Hi, hospitals' supply departments and small warehouses keep telling us the same thing: people spend half the shift pushing bins around. I want an indoor autonomous mobile robot that carries one Euro stacking box, 800 x 600 x 320 mm, with up to 100 kg in it. It follows a person or drives itself on a map, with no marks on the floor. The box is put on and taken off by hand, so its floor should sit 500 to 700 mm up. Nobody packs evenly: allow for the load's centre being 100 mm off the box's middle.

It shares corridors with the public, so it has to see people all round, stop for them and meet ISO 3691-4. Keep it within 700 mm wide and 1,100 mm long, and let it turn round on the spot in a 1.3 m aisle. It should keep up with a brisk walk, 1.7 m/s, and manage 3% ramps and door sills up to 10 mm, including starting against one. One charge must last an 8-hour shift, with recharging in under 4 hours. If it dies, one person must be able to push it aside. Service people load it into a van on a ramp, so no more than 100 kg with the empty box. They want to reach the fuses without tools, and I don't want screws showing on the sides.

We'll build about 100 a year. Parts and made pieces together should stay near €16,000, and most of that will go on safety sensors, so be careful with tooling money. We have a general fabrication and machine shop with our own assembly and electrical bench, and regular suppliers for castings, forgings, mouldings, extrusions, printed parts, rubber, springs, circuit boards, formed plastics and coatings.

---

**What the corridor asks of it**

The mass budget is 76.2 kg with the empty box. My piece-by-piece tally comes out nearer 87 kg, so I size everything for 187 kg laden, or 1,834 N.
- Starting at 0.8 m/s² takes 187 × 0.8 = 150 N.
- A 3% ramp at 0.5 m/s² takes 55 + 94 = 149 N. Rolling resistance, taken as 2%, adds 37 N, so I need 186 N.

**Turning, gripping and standing level**

1. *Drive wheels at mid-length.* Two driven wheels turn the robot about its own middle, and the farthest corner is 551 mm out. With the axle 100 mm from one end of a 983 mm robot, the other end would sweep about 930 mm, a 1.86 m circle. That fails the 1.3 m aisle.

2. *Four castors carry the load, and the drives are sprung.* Drive wheels fixed rigidly among four castors would hang in the air at a floor joint. Each drive therefore sits on a milled 6061 swing arm, pivoted 165 mm behind the axle, and a coil spring presses it down. The spring gives 14.7 N/mm × 23 mm = 338 N. Through its 85 mm lever, and with the unit's own weight, that is about 250 N at the tyre whatever the load. Doubling that force would put 1,000 N under an empty robot of about 800 N and lift it off its castors.

3. *What that grip gives.* Driving forward unloads an arm that is pivoted behind its wheel, so each tyre pulls 0.6 × 250 / (1 + 0.6 × 75/165) = 118 N, or 236 N for the pair. The need is 186 N.

4. *Motor and reducer.* A 250 W motor with 0.8 N m through 12:1 at 94% gives 9 N m at the wheel. The ramp needs 186/2 × 0.075 = 7 N m. At 3,000 rpm the 150 mm wheel runs at 1.96 m/s. Motor, brake and encoder are 122 mm long. In line with the axle they would leave 64 mm to the robot's middle, too little for a two-stage reducer. A right-angle reducer lets both motors lie forward, side by side.

5. *Wheel bearings.* The reducer carries torque only. The C45 shaft runs in two 6004 bearings, 18 mm apart, with the wheel's middle 38 mm outside the outer one. If a crest puts the whole robot on its drive wheels, with the load 100 mm to one side, one takes 981 × 354/508 + 853/2 = 1,110 N. The outer bearing then sees 1,110 × 56/18 = 3.5 kN, against about 5 kN static rating, and the shaft 1,110 × 38/785 = 54 MPa.

6. *Brakes.* A spring-applied 0.7 N m brake on each motor gives 112 N at the floor. The pair stops the laden robot at 1.2 m/s². A latching lever releases each one, so a dead robot can be pushed.

7. *Castors.* With the castors trailing, the front pair bears 981 × 330/543 = 596 N of the load and about 207 N of robot and box. On a level floor the worst case is the load 100 mm off toward a front corner, 60 mm forward and 80 mm sideways: one castor then takes (596 + 108) × 260/360 + 207/2 ≈ 610 N. Bought castors rated 150 kg do that.

**Seeing under the box**

8. *A lidar between base and tray.* One all-round safety lidar on the roof navigates and guards. It looks out through the 146 mm gap under the tray. Lidars at the corners would need at least two, and sensors are the main cost.

9. *Blades for posts.* The tray stands on four steel blades, 55 x 6 mm, set on rays from the lidar. Each hides 6/252 rad = 1.4°, where a 40 mm tube would hide 9°. Braking some 125 kg of tray and load at 1.2 m/s² puts 150/(4 sin 32°) = 71 N along each blade. Over 238 mm free length that bends it to 6 MPa.

10. *The floor ahead.* A safety scanner hangs head down behind a slot 54 to 121 mm up. From 1.96 m/s the robot needs 0.49 m for response, 1.60 m to brake and 0.1 m for error. Down a 3% ramp that totals about 2.7 m ahead of the bar, or 2.8 m from the scanner, which sits 88 mm behind the bar's front. Its fields reach 3 m; so thin a margin needs stopping tests. Sensitive edges back this up: one low in front, one low behind and one across the tray's tail. The low rear one spans 560 mm of the 564 mm wide base; at 400 mm, short enough to pass through the cover's window, it would leave 82 mm bare at each side. So its rail stands outside the cover, on three blocks that reach through the window. Reversing is held to 0.3 m/s.

**A chassis and skin without big tools**

11. *Chassis.* Laser-cut 3 mm S355 with tenons locates itself for welding. Two bulkheads, side beams and ribs stiffen the deck. If someone sits on the empty robot's tail, a rear castor takes about 680 N. With that castor trailing, the tail rib alone sees 680 × 149/1,012 = 100 MPa.

12. *Covers.* Front, top and rear covers are vacuum-formed ABS with 1.2° of draft. Injection tools this large would have only 100 robots a year to pay for them. The side panels are flat ABS sheet, hung on pegs and held by magnets. Fuses and relays stand right behind them.

13. *Tray.* A frame of 40 mm aluminium profile carries a 3 mm aluminium plate at 605 mm. In steel, that plate alone would add 8 kg. Upturned ends and flared side tabs locate the box, with about 4 mm of play at each end and 2 mm at each side.

**Energy for a shift**

14. A 25.6 V, 60 Ah lithium iron phosphate pack holds 1,536 Wh. I estimate 170 W on average, so 90% lasts 8.1 h. Charging at 20 A takes about 3 h.

**Making**
- Chassis, posts and battery cradle: laser-cut S355, bent where needed, welded and powder coated. Pivot holes are reamed through the welded chassis.
- Roof bridge, shelves, scanner bracket, slot lining and tray sheets: laser-cut 5052, bent where needed.
- Swing arms: milled, with bearing seat and pivot bore in one set-up.
- Shafts, pins, spacers, spring seats and rims: turned. Tyres: rubber moulded onto the rims.
- Lenses and light carriers: resin printed.
- Control bar: vacuum formed.
- Tray frame: sawn profile.
- Blocks for the low rear edge: sawn from aluminium bar, drilled and tapped.
- Bought: drives, brakes, encoders, castors, sensors, edges, battery, controllers, switches and screw caps.

**Leads**
- Motor leads rise through grommets near the arms' pivot axis, where they move least.
- The bar's cable climbs a post's inner edge and ends in a plug.
- The lights' leads have slack, so a cover can be drawn off before it is unplugged.
- The low rear edge's lead has a plug behind its rail. That edge comes off first, then the rear cover.

**Assembly and service**
1. Weld and coat the chassis; fit rivet nuts, dowels, standoffs and the low rear edge's blocks.
2. Build each arm with its drive and wheel on the bench. Lift it between its lugs, pin it and fit its stop.
3. Bolt on castors, slot lining, scanner, posts, fuses and relays.
4. Wire both electronics shelves aside and screw them in. Then fit battery, roof bridge and lidar.
5. Fit the top cover and end covers, and cap their side screws. Screw the low rear edge's rail to its blocks and press in the rubber. Then hang the side panels.
6. Bolt on the tray frame, then plate, control bar, skirts and tail cover; cap the skirts' screws.
7. Calibrate the wheels and try every stop device.

Eight bolts, reached through the tray plate, and one plug free the whole tray.

**Check against the brief**
The changes asked for below are not yet in the model that follows; all of them hold up its release.
- Load of 100 kg, 100 mm off centre: met on castor load, about 610 N; even all four castors together carry only 1,834 − 500 = 1,334 N, and each is rated 1,471 N. Whether the rear ones stay down in a stop on a ramp, with the load forward, has to be worked out.
- Box floor height: met, 605 mm in a range of 500 to 700 mm.
- Width and length: met, 618 mm over the flared tabs and 983 mm from control bar to tail edge, against 700 and 1,100 mm.
- Turning: missed with the present fields. The 1.10 m circle fits, but it leaves only 0.1 m to each wall, and even the slowest safety fields reach 0.15 m past the robot's ends, so the walls would stop it. It needs fields for turning that end short of them, at a speed to match; the sensors' 0.1 m error alone fills that gap, so it also needs sensors with a smaller one, to be tested.
- Speed: met, 1.96 m/s for the 1.7 m/s asked.
- 3% ramp: met, 186 N needed and 236 N available at a friction of 0.6.
- 10 mm sills: missed from standstill. Two front castors at about 400 N each need 0.75 × 800 = 600 N, and the drives give 236 N. With the load 100 mm forward the need is 0.75 × (981 × 430/543 + 207) = 738 N. I expect the robot to cross with a run of about 0.7 m/s and would allow no more than 1 m/s; to be tested. To start against one, the drives' springs need extra preload that rises with the load and acts only while the robot climbs, or the rear castors could lift in a stop; its force and the motors' torque have to be worked out. The drive wheels' own climb takes a friction of √(75² − 65²)/65 = 0.58 whatever the preload, close to the 0.6 assumed; to be tested.
- 8 hours: to be tested; 8.1 h by estimate, with almost no margin. That is for a new pack, and 2% of capacity lost with age already brings it under 8 h. It needs a larger pack, whose size has to be worked out. Recharge: met, 60 Ah/20 A = about 3 h, under the 4 h allowed.
- Mass: met, 76.2 kg budgeted and about 87 kg by tally, of 100 kg; to be weighed.
- Pushing a dead robot: brakes release by hand; effort to be tested.
- Fuses without tools: met; the left side panel pulls off its magnets, and a hand reaches them over the wheel housing.
- No screws showing on the sides: met. The side panels have none. On each side 14 others would show: six cover screws round the panel, one in the wheel's hub and seven on the tray's skirt. Caps pressed into their sockets cover them all.
- Following a person, map driving, seeing and stopping for people, and ISO 3691-4: to be tested and assessed.
- Cost: not costed; suppliers' prices and our own shop's work have to be added up against €16,000 before release. One lidar for two jobs, formed covers, self-locating sheet and stock profile serve it.

Weak spots:
- The control bar overhangs the low front edge by 35 mm, so that edge only guards toes. Whether the bar needs a sensitive edge of its own has to be settled in the ISO 3691-4 assessment.
- Behind, nothing scans near the floor. From 0.3 m/s a stop takes 53 of the edges' 58 mm on the level, but 0.3²/(2 × 0.91) = 49 mm plus 15 mm of response down a 3% ramp. Reversing there must be held to 0.25 m/s, which takes about 47 mm. Whether a second scanner is needed stays open until the risks are assessed.
- Leaning on the bar with about 350 N may lift a castor on an empty robot. So may about 400 N on the tail after reversing. Fixed feet under both ends of the deck must catch the robot before it tips over; their reach, their place outside the scanner's view and their clearance over sills have to be worked out.

design.py (build123d, millimetres) builds the pieces and their assembly, and ends with product, the parts list, where each made piece names the folder of its shop programs. Its other words: bodies: what moves as one, the first standing still; joins: how the copies of a body hold; joints: a tree, each at 0 in the pose drawn; holds_by: the pair that keeps a setting, or hand, or load; stops: copies that meet at the end of a range; couples: gears, screws, belts and cables; rolls: how it runs on the floor; springs: their two ends; cables: drawn only; order: each copy with the way it comes from, and how far; show: about six seconds of the product at work; along: threaded on before the wire is fixed; carries: the load of its use; yearly: how many are made in a year; spec: the ratings, loads, sizes and flows of such a product; drives: what moves each axis; tools: tool points with their payload; unit: two parts of one bought reducer or screw. Part 1 of 4:

FILE: design.py
"""X is the robot's left, Y its rear, Z up; the origin is on the floor under the drive axle."""

import math
from collections import namedtuple
from functools import cache

from build123d import *


# Skin of the base, measured at the skirt
HALF_W, NOSE, TAIL = 282, 457, 386
SKIRT_Z, WAIST_Z, ROOF_Z = 30, 250, 394
NOSE_R, TAIL_R, CORNER_R = 457, 1500, 50  # in plan; the nose is an arc about the turning centre
HOOD_TOP_R, TOP_CORNER_R = 700, 55  # the same where the hood meets the flat of the roof
NOSE_PROFILE = (262, 48, 470)  # height at which the wall starts to round, radius of that edge, radius of the slope above it
SIDE_PROFILE = (290, 90, 400)
TAIL_PROFILE = (305, 55, 400)
SECTIONS = 34
WALL = 3
DRAFT = 1.2  # the upright walls lean in, to leave the forming tool
LEAN = math.tan(math.radians(DRAFT))
SEAM_GAP, TOP_SEAM_Y, SIDE_SEAM_Y, SEAM_KNEE_X = 1, 133, 175, 269
KNEE_R = 12  # the seam turns on a radius that the trimming cutter can follow
SLOT_Z, SLOT_END_Y, WINDOW_R = (54, 121), 333, 3.2
LIGHT_Z, LIGHT_H = 200, 22
FRONT_LIGHT, REAR_LIGHT = (148, -302), (190, 315)  # x of the inner end, y of the outer end
LENS_PLAY, LENS_LAP, LENS_BACK, LENS_GLUE, LED_T, LED_H = 0.3, 5, 2, 0.1, 2.5, 10
LED_GAP, CARRIER_WALL, LEAD_AT, LEAD_HOLE = 9, 2.5, 8, 5  # the strips stand this far behind the lenses and shine outward
PANEL_HALF, PANEL_TOP, PANEL_R, ARCH_R = 238, 264, 12, 80
COLLAR_D, COLLAR_H, COLLAR_FILLET, LIDAR_HOLE = 124, 7, 5, 104
SCREW_PAIR, ROOF_SCREW_X, SHOULDER_SCREW_Z, FLANK_SCREW = 24, 55, 274, (250, 153)
PAD_T, PAD_W, PAD_HOLE, COVER_HOLE = 2, 14, 7.5, 5.5  # the covers' M4 screws have room for the scatter of forming and welding
MAGNETS, MAGNET_D = ((212, 160), (122, 245), (122, 160)), 20  # y and z behind each half of a side panel
PEG_AT, PEG, PEG_SLOT = (122, 202), (12, 8, 1.5), (13.4, 12.4)  # two pegs carry a side panel: y and z; diameter, length and lead-in; their slots
KEY_Y, SOCKET_Y, SHOULDER_Z, SHOULDER_HOLE, SHOULDER_NOTCH = 15, 28, 363, 22.3, 4

# Posts: blades on rays from the lidar, which sees only their edges
POST_ANGLE, POST_IN, POST_W, POST_T = 32, 252, 55, 6
POST_OUT, POST_MID = POST_IN + POST_W, POST_IN + POST_W / 2
POST_BOLT_Z, POST_TENON = (190, 305), 20
NOTCH_L, NOTCH_W, NOTCH_R, CABLE_ROOM = 60, 8.6, 4.2, 7
CAP_T, CAP_BOLT_X, CAP_EDGE = 8, (195, 225), 16

# Tray
PROFILE, GROOVE, GROOVE_LIP, GROOVE_WIDE, GROOVE_DEEP, GROOVE_FLOOR, CORE = 40, 8, 4.5, 20, 12.2, 12, 6.8  # 40 x 40 profile, groove 8
CORNER_VOID, COUNTERBORE, COUNTERBORE_DEEP, CORE_THREAD = 6, 14, 13, 22
FRAME_Z, RAIL_X, FRAME_Y, BEARER_Y = 582, 282, (-420, 388), 182
FRAME_BOTTOM, FRAME_TOP, FRAME_HALF = FRAME_Z - PROFILE / 2, FRAME_Z + PROFILE / 2, RAIL_X + PROFILE / 2
CROSS_Y = (FRAME_Y[0] + PROFILE / 2, FRAME_Y[1] - PROFILE / 2, -BEARER_Y, BEARER_Y)
PLATE_T, PLATE_SCREW_Y, FRONT_STOP_Z = 3, (-350, -105, 105, 320), 634
TRAY_Z = FRAME_TOP + PLATE_T
TRIM_T, TRIM_BOTTOM, SKIRT_TOP, SKIRT_FRONT, TRAY_REAR, TRAY_TOP = 2, 540, 611, -452, 410, 650
SKIRT_SCREW_Y, SKIRT_TAB_Y, SKIRT_TAB_W = (-330, -28, 274), (-248, -40, 168), 32
TAB_FLARE, STOP_FLARE, TAIL_LIP = (621, 30, 9), (626, 25, 20), 12  # lead-ins for the bin: the height where each bends out, its angle and its length
FRONT_TAB, REAR_TAB, TAB_Z = -435, 397, (565, 602)
BAR_Z, BAR_FRONT, BAR_REAR, BAR_FLAT, BAR_END, BAR_END_R = TRIM_BOTTOM + TRIM_T + 0.3, -488, -422, 185, (291, -452), 11
BAR_SLOPE, BAR_EDGE_R, BUTTON_Y, BUTTON_X = 22, 6, -456, (-108, -54, 0, 108)
BUTTON_HOLES = (22.3, 19.2, 19.2, 22.3)
BAR_SCREW, BAR_FOOT, BAR_FLANGE = (130, 622), (130, 553), (145, 20)  # x and z of the upper and lower screws; half length and height of the floor's flange
BAR_TOP_SCREW = (165, -440)  # x and y of the two screws in the bar's sloping face
BAR_EAR, SUNK_HOLE = (122, 174, 16), (5, 9)  # the flange's ears: their inner edge, the outer end and width of their lips; hole and countersink for the upper screws, which lie flush toward the bin
BAR_CABLE = (170, 553, 12.3)  # x, z and diameter of the holes for the bar's sockets: the tail edge's on the left, the base's on the right

# Bin
PAYLOAD = 100  # kg
BIN_L, BIN_W, BIN_H, BIN_Y, BIN_WALL, BIN_RIB, BIN_FOOT, BIN_BLOCK_Z = 800, 600, 320, -16, 3, 15, 15, 113
BIN_SIDE_RIBS, BIN_END_RIBS = (108, 136, 328, 357), (107, 138, 226, 257)
BIN_BANDS, BIN_BAND_RISE, GRIP_W, GRIP_Z = (282, 261, 240), 14, 146, (245, 262, 284, 291)

# Welded chassis
STEEL_T, DECK_Z, TENON, TENON_PLAY = 3, 128, 2.5, 0.4
DECK_ROOM, DECK_TAIL, TAIL_FLANGE = 7, 360, (190, 35)  # gap to the covers; where the tail bends down, that flange's half width and length
DECK_TOP = DECK_Z + STEEL_T
DECK_HALF = HALF_W - (DECK_TOP + STEEL_T - SKIRT_Z) * LEAN - (WALL + PAD_T + 2 * STEEL_T) * math.hypot(1, LEAN)
FLANGE_Y, FLANGE_TOP, FLANGE_WINDOW = (100, 275), 286, (205, 216, 100, 56)
DECK_VENTS = ((0, 0, 160, 130), (0, 256, 190, 100), (0, -212, 180, 70))  # under the shelves and the battery: x, y and size
BRAKE_WINDOW_Y, BRAKE_WINDOW = -150, (40, 44, 6)  # each brake rises into it when a bump squeezes the stop's sleeve: size and corner radius
WHEEL_WELL = (228, 72, 16)
HOUSING_T, HOUSING_TOP, CORNER_GAP, ARCH_SEAL = 2, 168, 0.5, (12, 4, 1.2)  # the housings over the drive wheels; width, thickness and squeeze of the foam that shuts them against the side panels
BULKHEAD_Y, BULKHEAD_TOP, WING_TOP, BULKHEAD_FLANGE, BULKHEAD_TENON, BULKHEAD_WINDOW = 120, 340, 324, (125, 160), (60, 40), (250, 165, 306)
WEB_CORNER = (BULKHEAD_Y - POST_T / 2 / math.cos(math.radians(POST_ANGLE))) / math.tan(math.radians(POST_ANGLE))  # where a wing, lying on its post, meets the web
BEAM_X, BEAM_TOP, BEAM_NOTCH, BEAM_TENON = 165, 230, (80, 176, 20), (70, 30)  # the notch's half length, floor and radius
RIB_H, RIB_ROOT, RIB_TAPER, RIB_TIP, RIB_TENON = 45, (42, 80), 85, 10, 24  # the root rises over this length to this height
RIB_REACH, RIB_TENON_Y, CROSS_RIB_HALF, CROSS_TENON_X = -395, (-200, -370), 255, 80
TAIL_RIB_REACH, TAIL_RIB_TAPER, TAIL_TENON_Y, TAIL_GUSSET_Y, TAIL_GUSSET_REACH = 352, 70, (200, 330), 272, 100
LUG_T, LUG_W, LUG_FLARE, LUG_TENON, LUG_PLAY, STOP_TENON, STOP_WINDOW_W = 5, 44, 15, 14, 0.3, 10, 24
BRIDGE_HALF, BRIDGE_WEB, BRIDGE_BOLT, BRIDGE_DOWEL_X = 112, (70, 97), (100, 146), 84
LOCATOR, LOCATOR_PLAY = (4, 8), 0.1  # dowels for the roof bridge and the lidar, which keeps its setting when it is changed
CASTOR_AT, REAR_CASTOR_AT = (180, -267), (185, 276)
GROMMETS, GROMMET = ((20, 100), (-20, 100), (0, -147), (100, 146)), (20, 17, 24, 2)  # hole, bore, flange and its thickness
EARTH_AT, STRAP = (0, 146), (20, 2, 24)
BATTERY, BATTERY_Y, CRADLE_T, CRADLE_LIP, CRADLE_RIM, CRADLE_ARM, CRADLE_EAR, CLAMP_W, CLAMP_PAD = (260, 168, 211), 256, 2, 20, 30, 32, 26, 30, 4
BATTERY_Z = DECK_TOP + CRADLE_T
CLAMP_Z, CLAMP_BOLT_X = BATTERY_Z + BATTERY[2] + CLAMP_PAD - 1, BATTERY[0] / 2 + 19  # the foam pad is squeezed by 1
LINING_SCREWS, LINING_Y, LINING_HALF, LINING_FLOOR_HALF = ((28, -343), (185, -343)), (-362, -332), 202.5, 190  # y of the wall's face and of the flange's end
SCANNER, SCANNER_Y, SCANNER_Z, SCANNER_HEAD, SCANNER_BOLTS = (80, 80, 60), -400, 129, (72, 56, 60), (56, 157, 179)
LIDAR_BASE, LIDAR_HEAD, LIDAR_BOLTS = (106, 44), (100, 73), 84

# Sensitive edges: depth, height and half width
# The front one is a toe guard under the scanner's plane, behind the thin lip, which gives way; 22 of travel stop the laden robot from 0.15 m/s in 17.
# Two face the rear, each with 58 of travel for a stop of 53 from 0.3 m/s: the low one stands 85 out of the base's tail, the other 85 out of the tray's, each across the width.
FRONT_EDGE, REAR_EDGE, TAIL_EDGE_HALF = (35, 20, 250), (85, 35, 280), 294
EDGE_MITRE, REAR_MITRE = 35, 20  # the angle at which their ends are cut back, and how deep on the low one
EDGE_R = NOSE - WALL - 1
EDGE_RAIL_R, EDGE_RAIL_T, EDGE_RAIL_ANGLES = EDGE_R - FRONT_EDGE[0], 3, (29, 39.5)  # between these angles its ends rise to the deck
EDGE_BLOCK, C_RAIL_FLOOR = (35, 20), 3  # width and depth of the blocks that hold the low rear rail outside the cover; the floor under its screws' heads
REAR_EDGE_Y, REAR_EDGE_Z, C_RAIL_T, C_RAIL_SCREW_X = DECK_TAIL + 2 * STEEL_T + EDGE_BLOCK[1], DECK_Z - STEEL_T - TAIL_FLANGE[1] / 2, 11, (-140, 0, 140)
EDGE_WINDOW = (412, 43, 10.5)
TAIL_EDGE_Z, STRUT_X = 573, (-240, 0, 240)
STRUT_M, STRUT_PITCH, STRUT_L, STRUT_STUD, STRUT_AF, STRUT_DEPTH = 5, 0.8, 20, 8, 8, 10  # standoffs that lead a push into the tray's frame: thread, length, stud, spanner size, female thread

# Drive unit; stations are measured along the axle from the robot's middle
# The chassis stands on four castors. Each drive hangs on a swing arm, whose spring presses the wheel down with 250 N whatever the load, and 4 N more for each mm that it rises.
WHEEL_D, WHEEL_W, WHEEL_IN, TYRE_R = 150, 42, 233, 10
AXLE_Z = WHEEL_D / 2
RIM_D, RIM_DISH, RIM_DISH_DEEP, RIM_RIB, RIM_HOLES = 96, 84, 10, (26, 5), (6, 16, 60)
HUB_WASHER = (38, 5)
ARM_IN, ARM_W, ARM_H, PIVOT = 186, 46, 66, 165
ARM_NOSE, ARM_TAIL_H, ARM_WAIST, ARM_R = (84, 30), 28, 50, (3, 20)  # reach and height of the nose; height of the tail and where it starts; radii at the nose and behind it
SPRING_Y, SPRING_WIRE, SPRING_OD, SPRING_COILS, SPRING_FREE = 80, 3.5, 32, 4.5, 58  # 14.7 N/mm, 338 N as fitted
SEAT_FLANGE, SEAT_SPIGOT, SEAT_THREAD = (34, 2), (24.4, 8, 1.5), 11  # the spring's seats: diameter and height, the spigot's lead-in; their thread in the arm
SPRING_Z = (AXLE_Z + ARM_TAIL_H / 2 + SEAT_FLANGE[1], DECK_Z - SEAT_FLANGE[1])
ARM_COUNTERBORE, SLIP_PLAY, SPACER_PLAY, BEARING_FLOAT, CENTRE_HOLE = (10, 6), 0.02, 0.1, 0.2, 3
ARM_OUT, ARM_MID = ARM_IN + ARM_W, ARM_IN + ARM_W / 2
PIN_D, PIN_PLAY, PIN_HEAD, PIN_TIP, PIN_LEAD, BUSH_OD, BUSH_L, BUSH_FLANGE = 16, 0.04, (24, 3), 3, 1.5, 18, 17, (24, 1)
INNER_LUG_X, LUG_CHAMFER = 178, 0.5  # the inner lug stands well clear of the arm, which the outer lug and the pin's clip locate
KEEPER, KEEPER_AT, KEEPER_NOTCH = (4, 8), 12, 4.6  # a dowel in the lug, beside the pin, and the notch for it in the pin's head
BEARING_D, BEARING_OD, BEARING_W, BEARING_RING, BEARING_AT, LEDGE_D = 20, 42, 12, 27, (192, 210), 37  # 6004
BORE_CLIP_AT = BEARING_AT[1] + BEARING_W
JOURNAL_D = BEARING_D + 0.01  # k6, ground
FLANGE_SIZE, FLANGE_PILOT, FLANGE_PCD, PILOT_DEEP = 60, 50, 70, 3  # 60 mm servo flange
STUB_D, STUB_AT, SEAT_AT, COLLAR_OD, SHAFT_END, SHAFT_THREAD = 14, 169, 188.5, 25, 264, 20
STUB_KEY, WHEEL_KEY = (5, 16, 3, 178.5), (6, 25, 3.5, 248.5)  # DIN 6885: width, length, depth in the shaft, middle
INPUT_AT, INPUT_REACH = 100, 65  # the reducer's input lies this far in from its output face, and the motor's seat this far ahead of the axle
MOTOR_L, MOTOR_SHAFT, MOTOR_FLANGE_T, ENCODER_D, ENCODER_L = 72, 14, 8, 38, 18
RATIO, MOTOR_RPM, MOTOR_NM, MOTOR_PEAK_NM, EFFICIENCY = 12, 3000, 0.8, 2.4, 0.94
SWING = (-3.5, 5.5)  # the wheel rises 10 and drops 16, which keeps it down when a castor beside it stands 12 high
STOP_LUG_Y, STOP_LUG_T = 92.5, 8  # the lug's middle, and its thickness, on which the sleeve lands
SLEEVE_OD, SLEEVE_L, SHOULDER = 20, 20, (12, 20, 10, 16)  # ISO 7379 shoulder screw: shoulder, its length, thread, its length
GUSSET_Y, GUSSET_REACH, GUSSET_TIP, GUSSET_TENON = STOP_LUG_Y, 90, 12, (22, 14)  # the tenon's middle, from the beam, and its width

# Electronics: body sizes and places
SHELF_T, STANDOFF_H, TALL_STANDOFF_H = 2, 20, 50
SHELF_Z, LOGIC_Z = (DECK_TOP + h + SHELF_T for h in (STANDOFF_H, TALL_STANDOFF_H))  # the logic shelf stands over the ribs
POWER_SHELF, POWER_FEET = (158, 114), [(x, y) for x in (-147, 147) for y in (-103, 103)]
LOGIC_SHELF, LOGIC_Y, LOGIC_FEET = (250, -330, -170), -250, [(x, y) for x in (-238, 238) for y in (-183, -320)]
SHELF_NOTCH = (36, 84)
SERVO, SERVO_AT = (70, 110, 40), ((112, 10), (-112, 10))
SERVO_PLUGS = {"plus": (20, 42), "minus": (-20, 42), "stop": (20, 14), "bus": (-20, 14), "logic": (22, -14), "motor": (0, -18), "brake": (22, -42), "encoder": (-22, -42)}
CONTACTOR, CONTACTOR_AT, CONTACTOR_PLUGS = (44, 56, 55), ((32, 12), (-32, 12)), {"in": (0, 18), "out": (0, -18), "coil": (14, 0), "mirror": (-14, 0)}
BRAKE_RELAY, BRAKE_RELAY_AT, BRAKE_RELAY_PLUGS = (56, 26, 44), ((92, 96), (-92, 96)), {"out": (-18, 0), "in": (0, 0), "coil": (18, 0)}
BAY_X = 198  # fuses and relays stand on the deck, right behind the side panels
FUSE_BLOCK, FUSE_AT = (40, 110, 30), (BAY_X, 0)
FUSE_PLUGS = {"plus": (10, 44), "minus": (-10, 44), "drives": (10, 22), "right minus": (-10, 22), "charge": (10, 0), "left minus": (-10, 0), "logic": (10, -22), "charge minus": (-10, -22),
              "precharge": (10, -44), "logic minus": (-10, -44)}
RELAY, CHARGE_RELAY_AT, PRECHARGE_AT, RELAY_PLUGS = (40, 48, 34), (-BAY_X, 28), (-BAY_X, -46), {"in": (-8, 14), "out": (8, 0), "coil": (-8, -14)}
CONVERTER, CONVERTER_AT, CONVERTER_PLUGS = (120, 62, 36), (0, -76), {"plus": (46, 18), "minus": (26, 18), "out": (-42, -18)}
COMPUTER, COMPUTER_AT = (160, 110, 50), (-156, LOGIC_Y)
COMPUTER_PLUGS = {"supply": (64, 42), "left bus": (44, 42), "right bus": (24, 42), "lidar": (4, 42), "radio": (64, -10), "safety": (64, 14), "serial": (64, -42)}
SAFETY, SAFETY_AT, DIN_RAIL = (90, 100, 100), (132, LOGIC_Y), (35, 7.5, 100)  # EN 60715 rail
SAFETY_ROWS = (("computer", "scanner", "scanner fields"), ("supply", "front edge", "bar"), ("precharge", "right brake", "right speed", "left speed", "lidar"),
               ("charging", "right coil", "left coil", "left brake", "rear edge"), ("right stop", "right mirror", "left mirror", "left stop"))
SAFETY_PLUGS = {name: (17 * column - 34, 19 * row - 38) for row, names in enumerate(SAFETY_ROWS) for column, name in enumerate(names)}
RADIO, RADIO_AT, RADIO_PLUGS = (50, 90, 26), (212, LOGIC_Y), {"supply": (0, 28), "data": (0, -28)}
SCANNER_PLUGS, LIDAR_PLUGS = {"supply": (-22, 20), "outputs": (0, 20), "fields": (22, 20)}, {"safety": -24, "supply": 0, "data": 24}
TERMINALS = (42, 250, 16, 12)  # the battery's: x, z, diameter, length
BOARD, BOARD_AT, BOARD_HOLES, BOARD_STANDOFF = (136, 96, 1.6), (6, LOGIC_Y), (126, 86), 10
BOARD_R, BOARD_HOLE = 3, 3.2
BOARD_Z = LOGIC_Z - SHELF_T + BOARD_STANDOFF
CABLE_BEND = 3.3  # radius of a cable's bends, in diameters
SLACK_Z = (150, 310)  # the lights' leads lie in loops between these heights, so that a cover can be drawn off 250 and then unplugged
FOOT_T, FOOT_L, PLUG_W, PLUG_H = 3, 12, 12, 8
BOARD_PLUGS = {"supply": (-44, 38), "computer": (-26, 38), "drives": (-10, 38), "lidar": (6, 38), "scanner": (22, 38), "safety": (38, 38), "radio": (56, 22),
               "front right": (-42, -39), "front left": (-20, -39), "rear right": (2, -39), "rear left": (20, -39), "serial": (42, -39)}

# Bought units, to their makers' sizes
Castor = namedtuple("Castor", "d width height trail hub axle plate holes hole race")
CASTOR = Castor(d=100, width=32, height=128, trail=38, hub=44, axle=10, plate=(100, 85, 3), holes=(80, 60), hole=9, race=(64, 10))
CASTOR_SHEET = 2.5
BRAKE_OD, BRAKE_L, BRAKE_PCD, BRAKE_SLEEVE, BRAKE_DISC, BRAKE_PLATE, BRAKE_GAP, BRAKE_BORE, BRAKE_HUB = 56, 29, 48, 5.5, 5, 3, 0.15, 8, (14, 10)
BRAKE_FLANGE_T, DUST_RING, LEVER_RING, LEVER_HANDLE, LEVER_TURN = 3, (1.5, -2, 11), (53, 60, 21, 3), (105, 12), 15  # the lever's ring: groove, outside, place, thickness
BRAKE_LEAD_Z, TETHER_T, MOTOR_PLUG_Z, MOTOR_SHAFT_L, REDUCER_FLANGE_T, SLEEVE_D = 14.4, 1, -48, 30, 12, 24
ROTOR_D, ROTOR_AT = 28, (-56, -16)
GEAR_ROOM, GEARS_AT, PINION = 46, (-60, -12), (36, 36, 52)  # the reducer's planetary stage; its bevel pinion's diameter and place
SHAFT_CLIP = (1.2, 19, 1.3, 4, 2.6, 2, 3.6)  # DIN 471 for 20: thickness, groove, its width, lug, band, hole, gap
BORE_CLIP = (1.75, 44.5, 1.85, 5.9, 4.1, 2.5, 7.1)  # DIN 472, the same
PIN_CLIP = (1.3, 12, 1.35, 23, 10.1)  # DIN 6799: thickness, groove, its width, outside, gap
SEAL_W, SHOULDER_HEAD, SLOT_NUT = 7, (18, 8, 6), (22, 13.5, 6.4, 7.8, 1.2)
START_BUTTON, MODE_BUTTON = (22, 30, 5, 17, 30), (19, 22, 2, 14.5, 30)  # barrel, bezel, its height, cap, depth behind the panel
STOP_BUTTON, STOP_HEAD = (22, 28, 8, 17, 30), (33, 26)
KEY_SWITCH, KEY_BOW, SOCKET, TAB_L = (22, 30, 9, 19, 36), (18, 16, 30), (22, 30, 5, 24, 28), 7
SOCKET_TABS = {"plus": (-5, 0), "minus": (5, 0), "relay": (0, 6.6), "interlock": (0, -6.6)}  # the charging socket's two poles and two pairs of pilots
TAB_T, SIGNAL_TAB, POWER_TAB, PILOT_PITCH = 0.8, 2.8, 6.3, 4  # DIN 46244 tabs; the wide ones carry 25 A
KEY_L, KEY_T, KEY_EYE, KEY_RING = 42, 2, 4, (20, 1.2, 10)  # the ring's diameter and wire, and how far it droops
SHOULDER_WALL = WALL + 0.9  # between bezel and nut on the round shoulder
BAR_SOCKET, SOCKET_NUT, BAR_PLUG = (12, 8, 16, 3), (15, 2.8), (8, 7, 11, 32)  # thread, its length, flange or grip, its length; the nut's spanner size and thickness
RIVET_NUT, RIVET_HEAD, RIVET_COLLAR = (6, 8.7, 4.5, 4.7), (6.9, 0.5), (8.1, 1.2)  # M4 as set: body, its depth, threaded length, the neck's bore

# ISO 4762, 7380 and 10642, DIN 929 weld nuts and clinch nuts, by thread
CAP_HEADS = {3: (5.5, 2.5), 4: (7, 3), 5: (8.5, 4), 6: (10, 5), 8: (13, 6)}
BUTTON_HEADS = {3: (5.7, 1.65, 2), 4: (7.6, 2.2, 2.5), 5: (9.5, 2.75, 3), 8: (14, 4.4, 5)}
SUNK_HEADS = {4: (9, 2.5, 2.5)}
SCREW_CAP = (0.8, 0.2)  # the caps over button heads: wall, and play round the head and above the sheet
WELD_NUTS = {6: (11, 5, 8, 0.7), 8: (14, 6.5, 10.5, 0.9)}  # spanner size, height, hole in the sheet, the pilot's depth
CLINCH = {3: (4.2, 6.3), 4: (5.4, 7.9), 5: (6.4, 8.7)}
CLEAR = {3: 3.4, 4: 4.5, 5: 5.5, 6: 6.6, 8: 9}
PITCH = {3: 0.5, 4: 0.7, 5: 0.8, 6: 1, 8: 1.25, 10: 1.5}

UP = (Align.CENTER, Align.CENTER, Align.MIN)
DOWN = (Align.CENTER, Align.CENTER, Align.MAX)
SIDES = (1, -1)  # left, right
CORNERS = [(1, -1), (-1, -1), (1, 1), (-1, 1)]


def four(x, y):
    return [(sx * x, sy * y) for sx, sy in CORNERS]


def both(x, y):
    return [(side * x, y) for side in SIDES]


def on_ray(r, across=0):
    """A point along the rear left post's ray, and across it away from the robot's middle."""
    return Vector(r, across).rotate(Axis.Z, POST_ANGLE)


def fold(plane, a, b, angle, t):
    """Adds a bend of radius t to the sheet that lies on plane, from its edge a-b on to the left of it.
    Gives the plane of the leg beyond: x runs along the edge as before, y away from the bend."""
    a, b = plane.from_local_coords(a), plane.from_local_coords(b)
    along, normal = (b - a).normalized(), plane.z_dir
    axis = Axis(a + normal * (2 * t if angle > 0 else -t), along if angle > 0 else -along)
    add(Solid.revolve(Face(Wire.make_polygon([a, b, b + normal * t, a + normal * t])), abs(angle), axis))
    start = a - along * (a - plane.origin).dot(along)
    return Plane(axis.position + (start - axis.position).rotate(Axis((0, 0, 0), axis.direction), abs(angle)), along, normal.rotate(Axis((0, 0, 0), axis.direction), abs(angle)))


def span(x0, x1, y0, y1, radius=0, mode=Mode.ADD):
    """A rectangle between those limits, in the sketch at hand."""
    face = Face(Wire.make_polygon([(min(x0, x1), min(y0, y1)), (max(x0, x1), min(y0, y1)), (max(x0, x1), max(y0, y1)), (min(x0, x1), max(y0, y1))]))
    add(face.fillet_2d(radius, face.vertices()) if radius else face, mode=mode)


def leg(x0, x1, length, radius=4):
    """A bent leg's outline: square at the bend, round at its two free corners."""
    span(x0, x1, 0, length, radius)
    span(x0, x1, 0, length / 2)


# ---------------------------------------------------------------- skin and covers


def set_back(z, start, edge, slope):
    """How far a wall has drawn in at height z: its draft, a round edge, then a long arc into the flat of the roof."""
    drop = slope - (ROOF_Z - start)
    if z <= start + edge * drop / (slope - edge):
        rounding = edge - math.sqrt(edge**2 - max(z - start, 0) ** 2)
    else:
        rounding = edge + math.sqrt((slope - edge) ** 2 - drop**2) - math.sqrt(max(slope**2 - (z - ROOF_Z + slope) ** 2, 0))
    return (z - SKIRT_Z) * LEAN + rounding


def end_points(half, reach, radius, corner):
    """The middle of an end's arc, then start, middle and end of its corner."""
    start = math.asin((half - corner) / (radius - corner))
    y = reach - radius + (radius - corner) * math.cos(start)
    return [(0, reach), *((half - corner + corner * math.sin(a), y + corner * math.cos(a)) for a in (start, (start + math.pi / 2) / 2, math.pi / 2))]


def contour(z, inset=0):
    """Points along the left half of the skin at height z, from nose to tail."""
    blend = (max(z - WAIST_Z, 0) / (ROOF_Z - WAIST_Z)) ** 2
    less = inset + (min(z, WAIST_Z) - SKIRT_Z) * LEAN
    half = HALF_W - set_back(z, *SIDE_PROFILE) - inset
    corner = CORNER_R + (TOP_CORNER_R - CORNER_R) * blend - less
    front = end_points(half, NOSE - set_back(z, *NOSE_PROFILE) - inset, NOSE_R + (HOOD_TOP_R - NOSE_R) * blend - less, corner)
    rear = end_points(half, TAIL - set_back(z, *TAIL_PROFILE) - inset, TAIL_R - less, corner)
    return [Vector(x, -y, z) for x, y in front] + [Vector(x, y, z) for x, y in rear[::-1]]


def loop(p):
    m, arc = [Vector(-q.X, q.Y, q.Z) for q in p], Edge.make_three_point_arc
    return Wire([arc(m[1], p[0], p[1]), arc(*p[1:4]), Edge.make_line(p[3], p[4]), arc(*p[4:7]), arc(p[6], p[7], m[6]), arc(m[6], m[5], m[4]), Edge.make_line(m[4], m[3]), arc(m[3], m[2], m[1])])


def plan(z, inset):
    """The upright walls' outline at height z, drawn in by inset, as a face on XY."""
    return Face(loop([Vector(p.X, p.Y) for p in contour(z, inset)]))


def section(k, wall):
    """The dome's section number k, moved in square to the skin by wall."""
    z = WAIST_Z + (ROOF_Z - WAIST_Z) * math.sin(math.pi / 2 * k / SECTIONS)
    if k == 0:
        return loop(contour(z, wall))
    points = contour(z)
    if k == SECTIONS:
        return loop([p - Vector(0, 0, wall) for p in points])
    line = loop(points)
    normals = [line.tangent_at(line.param_at_point(p)).cross(q - p).normalized() for p, q in zip(points, contour(z + 0.001))]
    return loop([p - n * wall for p, n in zip(points, normals)])


@cache
def skin(wall=0, foot=SKIRT_Z):
    """The base as one solid, or with wall the room inside it: a lofted dome on drafted walls."""
    dome = Solid.make_loft([section(k, wall) for k in range(SECTIONS + 1)]).faces().sort_by(Axis.Z)[1:]
    walls = Solid.make_loft([loop(contour(foot, wall)), section(0, wall)], ruled=True).faces().sort_by(Axis.Z)[:-1]
    return Solid(Shell([*dome, *walls])).fix()


@cache
def shell():
    return skin() - skin(WALL, SKIRT_Z - 10)


def flank(side, y, z, inset=0):
    """A plane on the flat side wall, facing out."""
    normal = Vector(side, 0, LEAN).normalized()
    return Plane(Vector(side * (HALF_W - (z - SKIRT_Z) * LEAN), y, z) - normal * inset, (0, side, 0), normal)


def shoulder(side, y):
    """A plane on the round shoulder, facing out."""
    low, at, high = (HALF_W - set_back(SHOULDER_Z + step, *SIDE_PROFILE) for step in (-0.1, 0, 0.1))
    return Plane((side * at, y, SHOULDER_Z), (0, side, 0), (side * 0.2, 0, low - high))


def cover_screws(cover):
    """Where the screws of the front (-1), top (0) or rear cover (1) bear: each seam has one on either side."""
    ends, step = ((-1, 1), -SCREW_PAIR / 2) if cover == 0 else ((cover,), SCREW_PAIR / 2)
    roof = [Plane((side * ROOF_SCREW_X, end * (TOP_SEAM_Y + step), ROOF_Z)) for end in ends for side in SIDES]
    high = [flank(side, end * (SIDE_SEAM_Y + step), SHOULDER_SCREW_Z) for end in ends for side in SIDES]
    return roof + high + [flank(side, cover * FLANK_SCREW[0], FLANK_SCREW[1]) for side in SIDES if cover]


# The rear left seam from above: up the side, along the post, then straight across the roof
SEAM = [(HALF_W + 20, SIDE_SEAM_Y), (SEAM_KNEE_X, SIDE_SEAM_Y), *(tuple(on_ray(r))[:2] for r in (POST_OUT, TOP_SEAM_Y / math.sin(math.radians(POST_ANGLE))))]


def top_zone(grow):
    """The top cover seen from above."""
    half = [(x, -y) for x, y in SEAM[::-1]] + SEAM
    with BuildSketch() as zone:
        Polygon(*half, *[(-x, -y) for x, y in half], align=None)
        fillet([corner for corner in zone.vertices() if math.isclose(abs(corner.X), SEAM_KNEE_X)], KNEE_R)
        offset(amount=grow, kind=Kind.INTERSECTION)
    return zone.sketch


def post_notches():
    """Room for the posts; the front right one has the bar's cable along its inner edge."""
    with BuildSketch() as notches:
        for sx, sy in CORNERS:
            more = CABLE_ROOM if (sx, sy) == (-1, -1) else 0
            middle = on_ray(POST_MID - more / 2)
            with Locations((sx * middle.X, sy * middle.Y)):
                RectangleRounded(NOTCH_L + more, NOTCH_W, NOTCH_R, rotation=sx * sy * POST_ANGLE)
    return notches.sketch


def light_window(inner_x, outer_y):
    """The opening for a left light round its corner, about z = 0: its inner end runs along Y, its outer end along X."""
    with BuildPart() as window:
        with BuildSketch(Plane.XZ):
            span(inner_x, NOSE, -LIGHT_H / 2, LIGHT_H / 2, WINDOW_R)
        extrude(amount=NOSE + 20, both=True)
        with BuildSketch(Plane.YZ):
            span(outer_y, math.copysign(NOSE + 10, outer_y), -LIGHT_H / 2, LIGHT_H / 2, WINDOW_R)
        extrude(amount=HALF_W + 20, mode=Mode.INTERSECT)
    return window.part


def lens_room(light, grow):
    """The way of a lens through its window, from behind and along the corner's diagonal."""
    (inner_x, outer_y), inset = light, (LIGHT_Z + LIGHT_H / 2 - SKIRT_Z) * LEAN + WALL
    end = math.copysign(1, outer_y)
    reach, radius = (NOSE, NOSE_R) if end < 0 else (TAIL, TAIL_R)
    a, b = Vector(inner_x, end * (reach - radius + math.sqrt((radius - inset) ** 2 - inner_x**2))), Vector(HALF_W - inset, outer_y)
    out, across = Vector(1, end).normalized(), Vector(-end, 1).normalized()
    with BuildPart() as room:
        with BuildSketch(Plane((a + b) / 2 - out * LIGHT_H * 2, across, out)):
            RectangleRounded(abs((b - a).dot(across)) + 2 * grow, LIGHT_H + 2 * grow, WINDOW_R + grow)
        extrude(amount=6 * LIGHT_H)
    return room.part


LIGHT_PLACES = [Location((0, 0, LIGHT_Z)), Location((0, 0, LIGHT_Z), (0, 180, 0))]


def end_cover(end, light):
    with BuildPart() as cover:
        add(shell())
        split(bisect_by=Plane((0, end * (TOP_SEAM_Y - 20), 0), z_dir=(0, end, 0)))
        extrude(top_zone(SEAM_GAP / 2), amount=ROOF_Z + 10, dir=(0, 0, 1), mode=Mode.SUBTRACT)
        extrude(post_notches(), amount=ROOF_Z + 10, dir=(0, 0, 1), mode=Mode.SUBTRACT)
        with BuildSketch(Plane.YZ):  # opening for the side panel
            span(-PANEL_HALF - SEAM_GAP, PANEL_HALF + SEAM_GAP, 0, PANEL_TOP + SEAM_GAP, PANEL_R + SEAM_GAP)
            if end < 0:  # the safety scanner looks out here
                span(-NOSE - 20, -SLOT_END_Y, *SLOT_Z, WINDOW_R)
        extrude(amount=HALF_W + 10, both=True, mode=Mode.SUBTRACT)
        if end > 0:  # and the rear edge's blocks reach out here
            with BuildSketch(Plane.XZ.shift_origin((0, 0, REAR_EDGE_Z))):
                RectangleRounded(*EDGE_WINDOW)
            extrude(amount=-TAIL, mode=Mode.SUBTRACT)
        add([place * light_window(*light) for place in LIGHT_PLACES], mode=Mode.SUBTRACT)
        with Locations(*cover_screws(end)):
            Cylinder(COVER_HOLE / 2, 4 * WALL, mode=Mode.SUBTRACT)
    return cover.part


def make_front_cover():
    return end_cover(-1, FRONT_LIGHT)


def make_rear_cover():
    return end_cover(1, REAR_LIGHT)


def collar(wall=0):
    """The raised ring round the lidar, with flanks at 45 degrees."""
    top = COLLAR_D / 2 - wall * math.tan(math.pi / 8)
    with BuildPart() as ring:
        with Locations((0, 0, ROOF_Z + COLLAR_H - wall)):
            Cone(top + COLLAR_H + 1, top, COLLAR_H + 1, align=DOWN)
        fillet(ring.edges().sort_by(Axis.Z)[-1], COLLAR_FILLET - wall)
    return ring.part


def make_top_cover():
    with BuildPart() as cover:
        add(shell())
        with BuildSketch(Plane.XY.offset(PANEL_TOP + SEAM_GAP)):
            add(top_zone(-SEAM_GAP / 2))
            add(post_notches(), mode=Mode.SUBTRACT)
        extrude(amount=ROOF_Z, mode=Mode.INTERSECT)
        add(collar())
        add(collar(WALL), mode=Mode.SUBTRACT)
        with Locations((0, 0, ROOF_Z)):
            Cylinder(LIDAR_HOLE / 2, 4 * COLLAR_H, mode=Mode.SUBTRACT)
        with Locations(*cover_screws(0)):
            Cylinder(COVER_HOLE / 2, 4 * WALL, mode=Mode.SUBTRACT)
        with Locations(shoulder(1, KEY_Y), shoulder(-1, SOCKET_Y)):  # 22 mm panel holes for key switch and charging socket
            Cylinder(SHOULDER_HOLE / 2, 6 * WALL, mode=Mode.SUBTRACT)
            with Locations((SHOULDER_HOLE / 2, 0)):  # notch for their lugs
                Cylinder(SHOULDER_NOTCH / 2, 6 * WALL, mode=Mode.SUBTRACT)
    return cover.part


def make_side_panel():
    """About the wheel's centre, outer face on z = 0."""
    with BuildPart() as panel:
        with BuildSketch():
            span(-PANEL_HALF, PANEL_HALF, SKIRT_Z - AXLE_Z, PANEL_TOP - AXLE_Z, PANEL_R)
            span(-PANEL_HALF, PANEL_HALF, SKIRT_Z - AXLE_Z, 0)
            Circle(ARCH_R, mode=Mode.SUBTRACT)
        extrude(amount=-WALL)
    return panel.part


def make_panel_peg():
    """Glued to the panel's back, z = 0."""
    d, length, lead = PEG
    with BuildPart() as peg:
        turned((d, 0, length))
        chamfer(rims(peg, (d, length)), lead)
    return peg.part


LENS_SEAT = WALL + (LIGHT_H / 2 + LENS_LAP) * LEAN + LENS_GLUE
LENS_INSET = LENS_SEAT + LENS_BACK
CARRIER_INSET = LENS_INSET + LED_GAP + LED_T


def band(outer, inner, height=2 * LIGHT_H):
    """What lies between two insets from the wall, about the lights' level."""
    return extrude(plan(LIGHT_Z, outer) - plan(LIGHT_Z, inner), amount=height / 2, both=True, mode=Mode.PRIVATE)


def lens(light):
    """Upright, so that one piece serves both sides; a flange all round lies behind the leaning wall on a line of glue."""
    with BuildPart() as part:
        for inset, grow in ((0, -LENS_PLAY), (LENS_SEAT, LENS_LAP)):
            add(band(inset, LENS_INSET) & lens_room(light, grow))
    return part.part


def make_front_lens():
    return lens(FRONT_LIGHT)


def make_rear_lens():
    return lens(REAR_LIGHT)


def lead_start(light):
    """Where a left strip's lead leaves its back, about the lights' level."""
    reach, radius = (NOSE, NOSE_R) if light[1] < 0 else (TAIL, TAIL_R)
    x, inner = light[0] + LEAD_AT, radius - (LIGHT_Z - SKIRT_Z) * LEAN - CARRIER_INSET
    return Vector(x, math.copysign(reach - radius + math.sqrt(inner**2 - x**2), light[1]))


def light_carrier(light):
    """A white trough, glued by its rim to the lens's flange; the strip is stuck to its floor and shines at the lens."""
    with BuildPart() as carrier:
        add(band(LENS_INSET, CARRIER_INSET + CARRIER_WALL) & lens_room(light, LENS_LAP))
        add(band(0, CARRIER_INSET) & lens_room(light, LENS_LAP - CARRIER_WALL), mode=Mode.SUBTRACT)
        with Locations(Plane(lead_start(light), z_dir=(0, 1, 0))):
            Cylinder(LEAD_HOLE / 2, 4 * CARRIER_WALL, mode=Mode.SUBTRACT)
    return carrier.part


def make_front_light_carrier():
    return light_carrier(FRONT_LIGHT)


def make_rear_light_carrier():
    return light_carrier(REAR_LIGHT)


def make_led_strip(light):
    with BuildPart() as strip:
        add(band(CARRIER_INSET - LED_T, CARRIER_INSET, LED_H) & lens_room(light, 0))
    return strip.part


def pad(holes):
    with BuildPart() as part:
        with BuildSketch():
            RectangleRounded(PAD_W + SCREW_PAIR * (holes - 1), PAD_W, 3)
            with GridLocations(SCREW_PAIR, 0, holes, 1):
                Circle(PAD_HOLE / 2, mode=Mode.SUBTRACT)
        extrude(amount=-PAD_T)
    return part.part


def make_seam_pad():
    return pad(2)


def make_flank_pad():
    return pad(1)


def make_slot_lining():
    """The black floor and back of the scanner slot, hung under the deck; the floor's underside is z = 0."""
    t, height = TRIM_T, DECK_Z - SLOT_Z[0] + TRIM_T
    edge = LINING_Y[0] - t
    with BuildPart() as lining:
        with BuildSketch():
            Circle(EDGE_RAIL_R)
            span(-LINING_FLOOR_HALF, LINING_FLOOR_HALF, -NOSE, edge, mode=Mode.INTERSECT)
        extrude(amount=t)
        back = fold(Plane.XY, (-LINING_FLOOR_HALF, edge), (LINING_FLOOR_HALF, edge), 90, t)
        with BuildSketch(back):
            span(-LINING_HALF, LINING_HALF, 0, height - 4 * t)
        extrude(amount=t)
        top = fold(back, (-LINING_HALF, height - 4 * t), (LINING_HALF, height - 4 * t), -90, t)
        with BuildSketch(top):
            leg(-LINING_HALF, LINING_HALF, LINING_Y[1] - top.origin.Y)
            with Locations(*[(side * x, y - top.origin.Y) for x, y in LINING_SCREWS for side in SIDES]):
                Circle(CLINCH[5][0] / 2, mode=Mode.SUBTRACT)
        extrude(amount=t)
    return lining.part


EDGE_Z = SLOT_Z[0] - TRIM_T - FRONT_EDGE[1]


def make_edge_rail():
    """The upright backing of the front sensitive edge, rolled about the turning centre; its ends rise to the deck and shut the slot's corners."""
    rise, end = EDGE_RAIL_ANGLES
    with BuildPart() as rail:
        for start, arc, height in ((-rise, 2 * rise, FRONT_EDGE[1]), (-end, end - rise, DECK_Z - EDGE_Z), (rise, end - rise, DECK_Z - EDGE_Z)):
            with BuildSketch(Plane.XZ.rotated((0, 0, start - 90))):
                span(EDGE_RAIL_R - EDGE_RAIL_T, EDGE_RAIL_R, 0, height)
            revolve(axis=Axis.Z, revolution_arc=arc)
        with Locations(Plane((0, -EDGE_RAIL_R, FRONT_EDGE[1] / 2), z_dir=(0, 1, 0))):
            Cylinder(LEAD_HOLE / 2, 4 * EDGE_RAIL_T, mode=Mode.SUBTRACT)
    return rail.part


def make_front_sensitive_edge():
    """Its foot is stuck to the rail, and its switching side looks forward."""
    _, height, half = FRONT_EDGE
    with BuildPart() as strip:
        with BuildSketch():
            Circle(EDGE_R)
            Circle(EDGE_RAIL_R, mode=Mode.SUBTRACT)
            span(-half, half, -NOSE, 0, mode=Mode.INTERSECT)
        extrude(amount=height)
    return strip.part


def deep_edge(half, mitre):
    """The back of its rail is z = 0; its capped ends are cut back over the depth mitre."""
    depth, height, _ = REAR_EDGE
    tip = half - mitre * math.tan(math.radians(EDGE_MITRE))
    with BuildPart() as strip:
        with BuildSketch(Plane.YZ) as section:
            span(-height / 2, height / 2, C_RAIL_T, depth)
            fillet(section.vertices().group_by(Axis.Y)[-1], height / 2 - 1)
        extrude(amount=half, both=True)
        with BuildSketch(Plane.XZ):
            Polygon((half, 0), (half, depth - mitre), (tip, depth), (-tip, depth), (-half, depth - mitre), (-half, 0), align=None)
        extrude(amount=height, both=True, mode=Mode.INTERSECT)
    return strip.part


def make_rear_sensitive_edge():
    return deep_edge(REAR_EDGE[2], REAR_MITRE)


def make_tail_sensitive_edge():
    return deep_edge(TAIL_EDGE_HALF, REAR_EDGE[0] - C_RAIL_T)


def c_rail(half, nuts):
    with BuildPart() as rail:
        Box(2 * half, REAR_EDGE[1], C_RAIL_T, align=UP)
        with Locations(*[(x, 0) for x in nuts]):
            Cylinder(2.5, C_RAIL_T - 2, align=UP, mode=Mode.SUBTRACT)  # M5
    return rail.part


def make_rear_edge_rail():
    """Its screws go in from outside, before the rubber."""
    with BuildPart() as rail:
        Box(2 * REAR_EDGE[2], REAR_EDGE[1], C_RAIL_T, align=UP)
        with Locations(*[(x, 0, C_RAIL_T) for x in C_RAIL_SCREW_X]):
            CounterBoreHole(CLEAR[5] / 2, ARM_COUNTERBORE[0] / 2, C_RAIL_T - C_RAIL_FLOOR)
    return rail.part


def make_edge_block():
    """Stands on the deck's tail flange, z = 0, and reaches through the rear cover's window to the edge's rail."""
    with BuildPart() as block:
        Box(EDGE_BLOCK[0], REAR_EDGE[1], EDGE_BLOCK[1], align=UP)
        Hole(2.5)  # M5, for a screw from either end
    return block.part


def make_tail_edge_rail():
    return c_rail(TAIL_EDGE_HALF, STRUT_X)


# ---------------------------------------------------------------- posts and tray


def make_post():
    """A tenon sets its foot in the deck; two weld nuts take its bolts."""
    with BuildPart() as post:
        with BuildSketch():
            Rectangle(POST_W, FRAME_BOTTOM - DECK_TOP, align=(Align.CENTER, Align.MIN))
            Rectangle(POST_TENON, 2 * TENON)
            with Locations(*[(0, z - DECK_TOP) for z in POST_BOLT_Z]):
                Circle(WELD_NUTS[8][2] / 2, mode=Mode.SUBTRACT)
        extrude(amount=POST_T / 2, both=True)
    return post.part


def make_post_cap():
    """Welded to the blade's outer face, so that the top cover passes; about the blade's middle."""
    a, b, middle = on_ray(POST_IN, POST_T / 2), on_ray(POST_OUT, POST_T / 2), on_ray(POST_MID)
    inner, far = CAP_BOLT_X[0] - CAP_EDGE, BEARER_Y + CAP_EDGE
    with BuildPart() as cap:
        with BuildSketch() as flat:
            with Locations(-middle):
                Polygon((a.X, a.Y), (b.X, b.Y), (b.X, far), (inner, far), (inner, BEARER_Y - CAP_EDGE), align=None)
            fillet(flat.vertices().sort_by(Axis.Y)[2:], 6)
            with Locations(*[Vector(x, BEARER_Y) - middle for x in CAP_BOLT_X]):
                Circle(4, mode=Mode.SUBTRACT)  # M8
        extrude(amount=CAP_T / 2, both=True)
    return cap.part


def profile_section():
    half, neck = PROFILE / 2, PROFILE / 2 - GROOVE_DEEP + (GROOVE_WIDE - GROOVE_FLOOR) / 2
    groove = [(half + 1, GROOVE / 2), (half - GROOVE_LIP, GROOVE / 2), (half - GROOVE_LIP, GROOVE_WIDE / 2), (neck, GROOVE_WIDE / 2), (half - GROOVE_DEEP, GROOVE_FLOOR / 2)]
    with BuildSketch() as face:
        RectangleRounded(PROFILE, PROFILE, 4)
        with PolarLocations(0, 4):
            Polygon(*groove, *[(x, -y) for x, y in groove[::-1]], align=None, mode=Mode.SUBTRACT)
        with GridLocations(PROFILE - CORNER_VOID - 4, PROFILE - CORNER_VOID - 4, 2, 2):
            RectangleRounded(CORNER_VOID, CORNER_VOID, 1.5, mode=Mode.SUBTRACT)
        Circle(CORE / 2, mode=Mode.SUBTRACT)
    return face.sketch


def profile(length, bolts, tapped):
    """A length of profile along X, with counterbored M8 holes from above and tapped cores."""
    with BuildPart() as bar:
        with BuildSketch(Plane.YZ):
            add(profile_section())
        extrude(amount=length / 2, both=True)
        if bolts:
            with Locations(*[(x, 0, PROFILE / 2) for x in bolts]):
                CounterBoreHole(CLEAR[8] / 2, COUNTERBORE / 2, COUNTERBORE_DEEP)
        if tapped:
            with Locations(*[Plane((side * length / 2, 0, 0), z_dir=(side, 0, 0)) for side in SIDES]):
                Hole(4, CORE_THREAD)
    return bar.part


RAIL_L, CROSS_L, FRAME_MID = FRAME_Y[1] - FRAME_Y[0], 2 * RAIL_X - PROFILE, sum(FRAME_Y) / 2
RAIL_BOLTS, BEARER_BOLTS = [y - FRAME_MID for y in CROSS_Y], [side * x for side in SIDES for x in CAP_BOLT_X]


def make_tray_rail():
    return profile(RAIL_L, RAIL_BOLTS, False)


def make_tray_end():
    return profile(CROSS_L, [], True)


def make_tray_bearer():
    return profile(CROSS_L, BEARER_BOLTS, True)

def bar_back(x, z, out=0):
    """A plane on the control bar's flat rear wall, facing the bin."""
    normal = Vector(0, 1, LEAN).normalized()
    return Plane(Vector(x, BAR_REAR - (z - BAR_Z) * LEAN, z) + normal * out, (-1, 0, 0), normal)


def make_tray_plate():
    """Its two upturned ends stop the bin; the front one carries the control bar, the rear one is flared. Through its large holes a key reaches the bolts that free the whole tray."""
    t, half = PLATE_T, FRAME_HALF - 0.5
    front, rear = bar_back(0, TRAY_Z + t).origin.Y + 2 * t * math.hypot(1, LEAN), FRAME_Y[1] - t
    with BuildPart() as plate:
        with BuildSketch():
            span(-half, half, front, rear)
            with Locations(*[(side * RAIL_X, y) for side in SIDES for y in PLATE_SCREW_Y]):
                Circle(CLEAR[5] / 2, mode=Mode.SUBTRACT)
            with Locations(*[point for x in CAP_BOLT_X for point in four(x, BEARER_Y)]):
                Circle(COUNTERBORE / 2 + 0.5, mode=Mode.SUBTRACT)
        extrude(amount=t)
        stop = fold(Plane.XY, (BAR_FLAT, front), (-BAR_FLAT, front), 90 - DRAFT, t)
        with BuildSketch(stop):
            leg(-BAR_FLAT, BAR_FLAT, FRONT_STOP_Z - TRAY_Z - t)
        extrude(amount=t)
        with Locations(*[Pos(0, 0, -FRAME_TOP) * bar_back(x, z, t).location for x, z in both(*BAR_SCREW)]):
            CounterSinkHole(SUNK_HOLE[0] / 2, SUNK_HOLE[1] / 2, t + 1, counter_sink_angle=90)
        bend, angle, length = STOP_FLARE
        reach = half - 2 * TRIM_T  # between the tail cover's flanges
        stop, rise = fold(Plane.XY, (-reach, rear), (reach, rear), 90, t), bend - TRAY_Z - t
        with BuildSketch(stop):
            span(-reach, reach, 0, rise)
        extrude(amount=t)
        with BuildSketch(fold(stop, (-reach, rise), (reach, rise), -angle, t)):
            leg(-reach, reach, length)
        extrude(amount=t)
    return plate.part


TAB_SCREWS = [(y, z) for y in (FRONT_TAB, REAR_TAB) for z in TAB_Z]


def make_tray_skirt():
    """The left one; its inner face is z = 0. Three flared tabs lead the bin in and keep it from sliding off sideways."""
    t, half, (bend, angle, length) = TRIM_T, SKIRT_TAB_W / 2, TAB_FLARE
    with BuildPart() as skirt:
        with BuildSketch():
            span(SKIRT_FRONT, TRAY_REAR, TRIM_BOTTOM - FRAME_Z, SKIRT_TOP - FRAME_Z, 2)
            for y in SKIRT_TAB_Y:
                span(y - half, y + half, 0, bend - FRAME_Z)
            with Locations(*[(y, 0) for y in SKIRT_SCREW_Y]):
                Circle(CLEAR[5] / 2, mode=Mode.SUBTRACT)
            with Locations(*[(y, z - FRAME_Z) for y, z in TAB_SCREWS]):
                Circle(CLEAR[4] / 2, mode=Mode.SUBTRACT)
        extrude(amount=t)
        for y in SKIRT_TAB_Y:
            with BuildSketch(fold(Plane.XY, (y - half, bend - FRAME_Z), (y + half, bend - FRAME_Z), angle, t)):
                leg(y - half, y + half, length)
            extrude(amount=t)
    return skirt.part


def make_right_tray_skirt():
    with BuildPart() as skirt:
        add(mirror(make_tray_skirt(), Plane.YZ, mode=Mode.PRIVATE))
    return skirt.part


def make_tail_cover():
    """Flanged at the top and both ends; it carries a sensitive edge. Its outer face is z = 0 and its lower edge y = 0."""
    t = TRIM_T
    half, height = FRAME_HALF - 2 * t, TRAY_TOP - TRIM_BOTTOM - 2 * t
    with BuildPart() as cover:
        with BuildSketch():
            span(-half, half, 0, height)
            with Locations(*[(x, TAIL_EDGE_Z - TRIM_BOTTOM) for x in STRUT_X]):
                Circle(CLEAR[5] / 2, mode=Mode.SUBTRACT)
            with Locations((BAR_CABLE[0], TAIL_EDGE_Z - TRIM_BOTTOM)):  # passes the edge's plug
                Circle(BAR_CABLE[2] / 2, mode=Mode.SUBTRACT)
        extrude(amount=t)
        with BuildSketch(fold(Plane.XY, (-half, height), (half, height), 90, t)):
            leg(-half, half, TAIL_LIP - 2 * t, 3)
        extrude(amount=t)
        tab = SKIRT_TOP - TRIM_BOTTOM
        for side in SIDES:
            with BuildSketch(fold(Plane.XY, *[(side * half, height), (side * half, 0)][::side], 90, t)):
                leg(0, -side * height, TAIL_LIP - 2 * t, 3)
                leg(0, -side * tab, TRAY_REAR - FRAME_Y[1] - 2 * t - 0.5)
                with Locations(*[(-side * (z - TRIM_BOTTOM), TRAY_REAR - REAR_TAB - 2 * t) for z in TAB_Z]):
                    Circle(CLINCH[4][0] / 2, mode=Mode.SUBTRACT)
            extrude(amount=t)
    return cover.part


def bar_plan(inset):
    """The control bar's outline: a bowed front, and a back that sweeps forward to two round ends."""
    end = Vector(*BAR_END)
    tangent_radius = lambda along, deep: (along**2 + deep**2 - BAR_END_R**2) / (2 * (deep - BAR_END_R))
    front = Vector(0, BAR_FRONT + tangent_radius(end.X, end.Y - BAR_FRONT))
    rear = Vector(BAR_FLAT, BAR_REAR - tangent_radius(end.X - BAR_FLAT, BAR_REAR - end.Y))
    a, b = (end + (end - centre).normalized() * (BAR_END_R - inset) for centre in (front, rear))
    flat, flip = Vector(BAR_FLAT, BAR_REAR - inset), lambda p: Vector(-p.X, p.Y)
    with BuildSketch() as outline:
        with BuildLine():
            with BuildLine():
                ThreePointArc(a, end + Vector(BAR_END_R - inset, 0), b)
                TangentArc(flat, b, tangent=(1, 0))
                mirror(about=Plane.YZ)
            ThreePointArc(flip(a), (0, BAR_FRONT + inset), a)
            Line(flat, flip(flat))
        make_face()
    return outline.sketch


def bar_face(x, y=BUTTON_Y):
    """A plane on the bar's sloping face, where the buttons sit."""
    drop = (BAR_REAR - y) * math.tan(math.radians(BAR_SLOPE))
    return Plane((x, y, TRAY_TOP + 2 - drop)).rotated((BAR_SLOPE, 0, 0))


def bar_body(wall=0, foot=BAR_Z, edge=BAR_EDGE_R):
    with BuildPart() as body:
        with BuildSketch(Plane.XY.offset(foot)):
            add(bar_plan(wall + (foot - BAR_Z) * LEAN))
        extrude(amount=TRAY_TOP + 10 - foot, dir=(0, 0, 1), taper=DRAFT)
        split(bisect_by=bar_face(0).offset(-wall), keep=Keep.BOTTOM)
        fillet(body.faces().sort_by(Axis.Z)[-1].edges(), edge - wall)
    return body.part


BAR_HOLES, BAR_TOP_HOLES, BAR_SOCKETS = both(*BAR_SCREW) + both(*BAR_FOOT), both(*BAR_TOP_SCREW), both(*BAR_CABLE[:2])


def make_control_bar():
    room, outside = bar_body(WALL, BAR_Z - 10), bar_body()
    with BuildPart() as bar:
        add(outside)
        add(room, mode=Mode.SUBTRACT)
        for x, d in zip(BUTTON_X, BUTTON_HOLES):
            with Locations(bar_face(x)):
                Cylinder(d / 2, 3 * WALL, mode=Mode.SUBTRACT)
        with Locations(*[bar_back(*at) for at in BAR_HOLES], *[bar_face(*at) for at in BAR_TOP_HOLES]):
            Cylinder(COVER_HOLE / 2, 3 * WALL, mode=Mode.SUBTRACT)
        with Locations(*[bar_back(*at) for at in BAR_SOCKETS]):
            Cylinder(BAR_CABLE[2] / 2, 3 * WALL, mode=Mode.SUBTRACT)
    return bar.part


def make_bar_floor():
    """Shuts the control bar from below, ties the two skirts together, and backs the bar's rear wall and sloping face with a flange and two ears, which hold the nuts of its six screws."""
    t, (reach, height), (inner, outer, lip) = TRIM_T, BAR_FLANGE, BAR_EAR
    roof, turn = Plane(Pos(0, 0, -TRIM_BOTTOM) * bar_face(0).offset(-WALL).location), 90 + BAR_SLOPE - DRAFT
    half, y0, y1 = FRAME_HALF - 2 * t, BAR_END[1] + 8, BAR_REAR
    edge = bar_back(0, TRIM_BOTTOM + 2 * t).origin.Y - (WALL + 2 * t) * math.hypot(1, LEAN)
    with BuildPart() as floor:
        with BuildSketch():
            add(bar_plan(1))
            span(-half, half, BAR_END[1], y1)
            span(-half, half, BAR_FRONT, y1, mode=Mode.INTERSECT)
            span(-reach, reach, edge, 0, mode=Mode.SUBTRACT)
            for side in SIDES:
                span(side * reach, side * (reach + 4), edge - 4, 0, 1.9, Mode.SUBTRACT)  # relief
        extrude(amount=t)
        flange = fold(Plane.XY, (-reach, edge), (reach, edge), 90 + DRAFT, t)
        up = lambda z: flange.to_local_coords(bar_back(0, z).origin - Vector(0, 0, TRIM_BOTTOM)).Y
        top = -roof.to_local_coords(flange.origin).Z / roof.z_dir.dot(flange.y_dir) - 2 * t * math.tan(math.radians(turn / 2))
        with BuildSketch(flange):
            span(-reach, reach, 0, height)
            for side in SIDES:
                span(side * inner, side * reach, 0, top)
            with Locations(*[(x, up(z)) for x, z in BAR_HOLES]):
                Circle(CLINCH[4][0] / 2, mode=Mode.SUBTRACT)
        extrude(amount=t)
        for side, at in zip(SIDES, BAR_TOP_HOLES):
            ear = fold(flange, *[(side * x, top) for x in (inner, reach)[::side]], turn, t)
            with BuildSketch(ear):
                leg(side * inner, side * outer, lip)
                with Locations(tuple(ear.to_local_coords(bar_face(*at).origin - Vector(0, 0, TRIM_BOTTOM)))[:2]):
                    Circle(CLINCH[4][0] / 2, mode=Mode.SUBTRACT)
            extrude(amount=t)
        for side in SIDES:
            with BuildSketch(fold(Plane.XY, *[(side * half, y1), (side * half, y0)][::side], 90, t)):
                leg(-side * y0, -side * y1, SKIRT_TOP - TRIM_BOTTOM - 2 * t)
                with Locations(*[(-side * FRONT_TAB, z - TRIM_BOTTOM - 2 * t) for z in TAB_Z]):
                    Circle(CLINCH[4][0] / 2, mode=Mode.SUBTRACT)
            extrude(amount=t)
    return floor.part
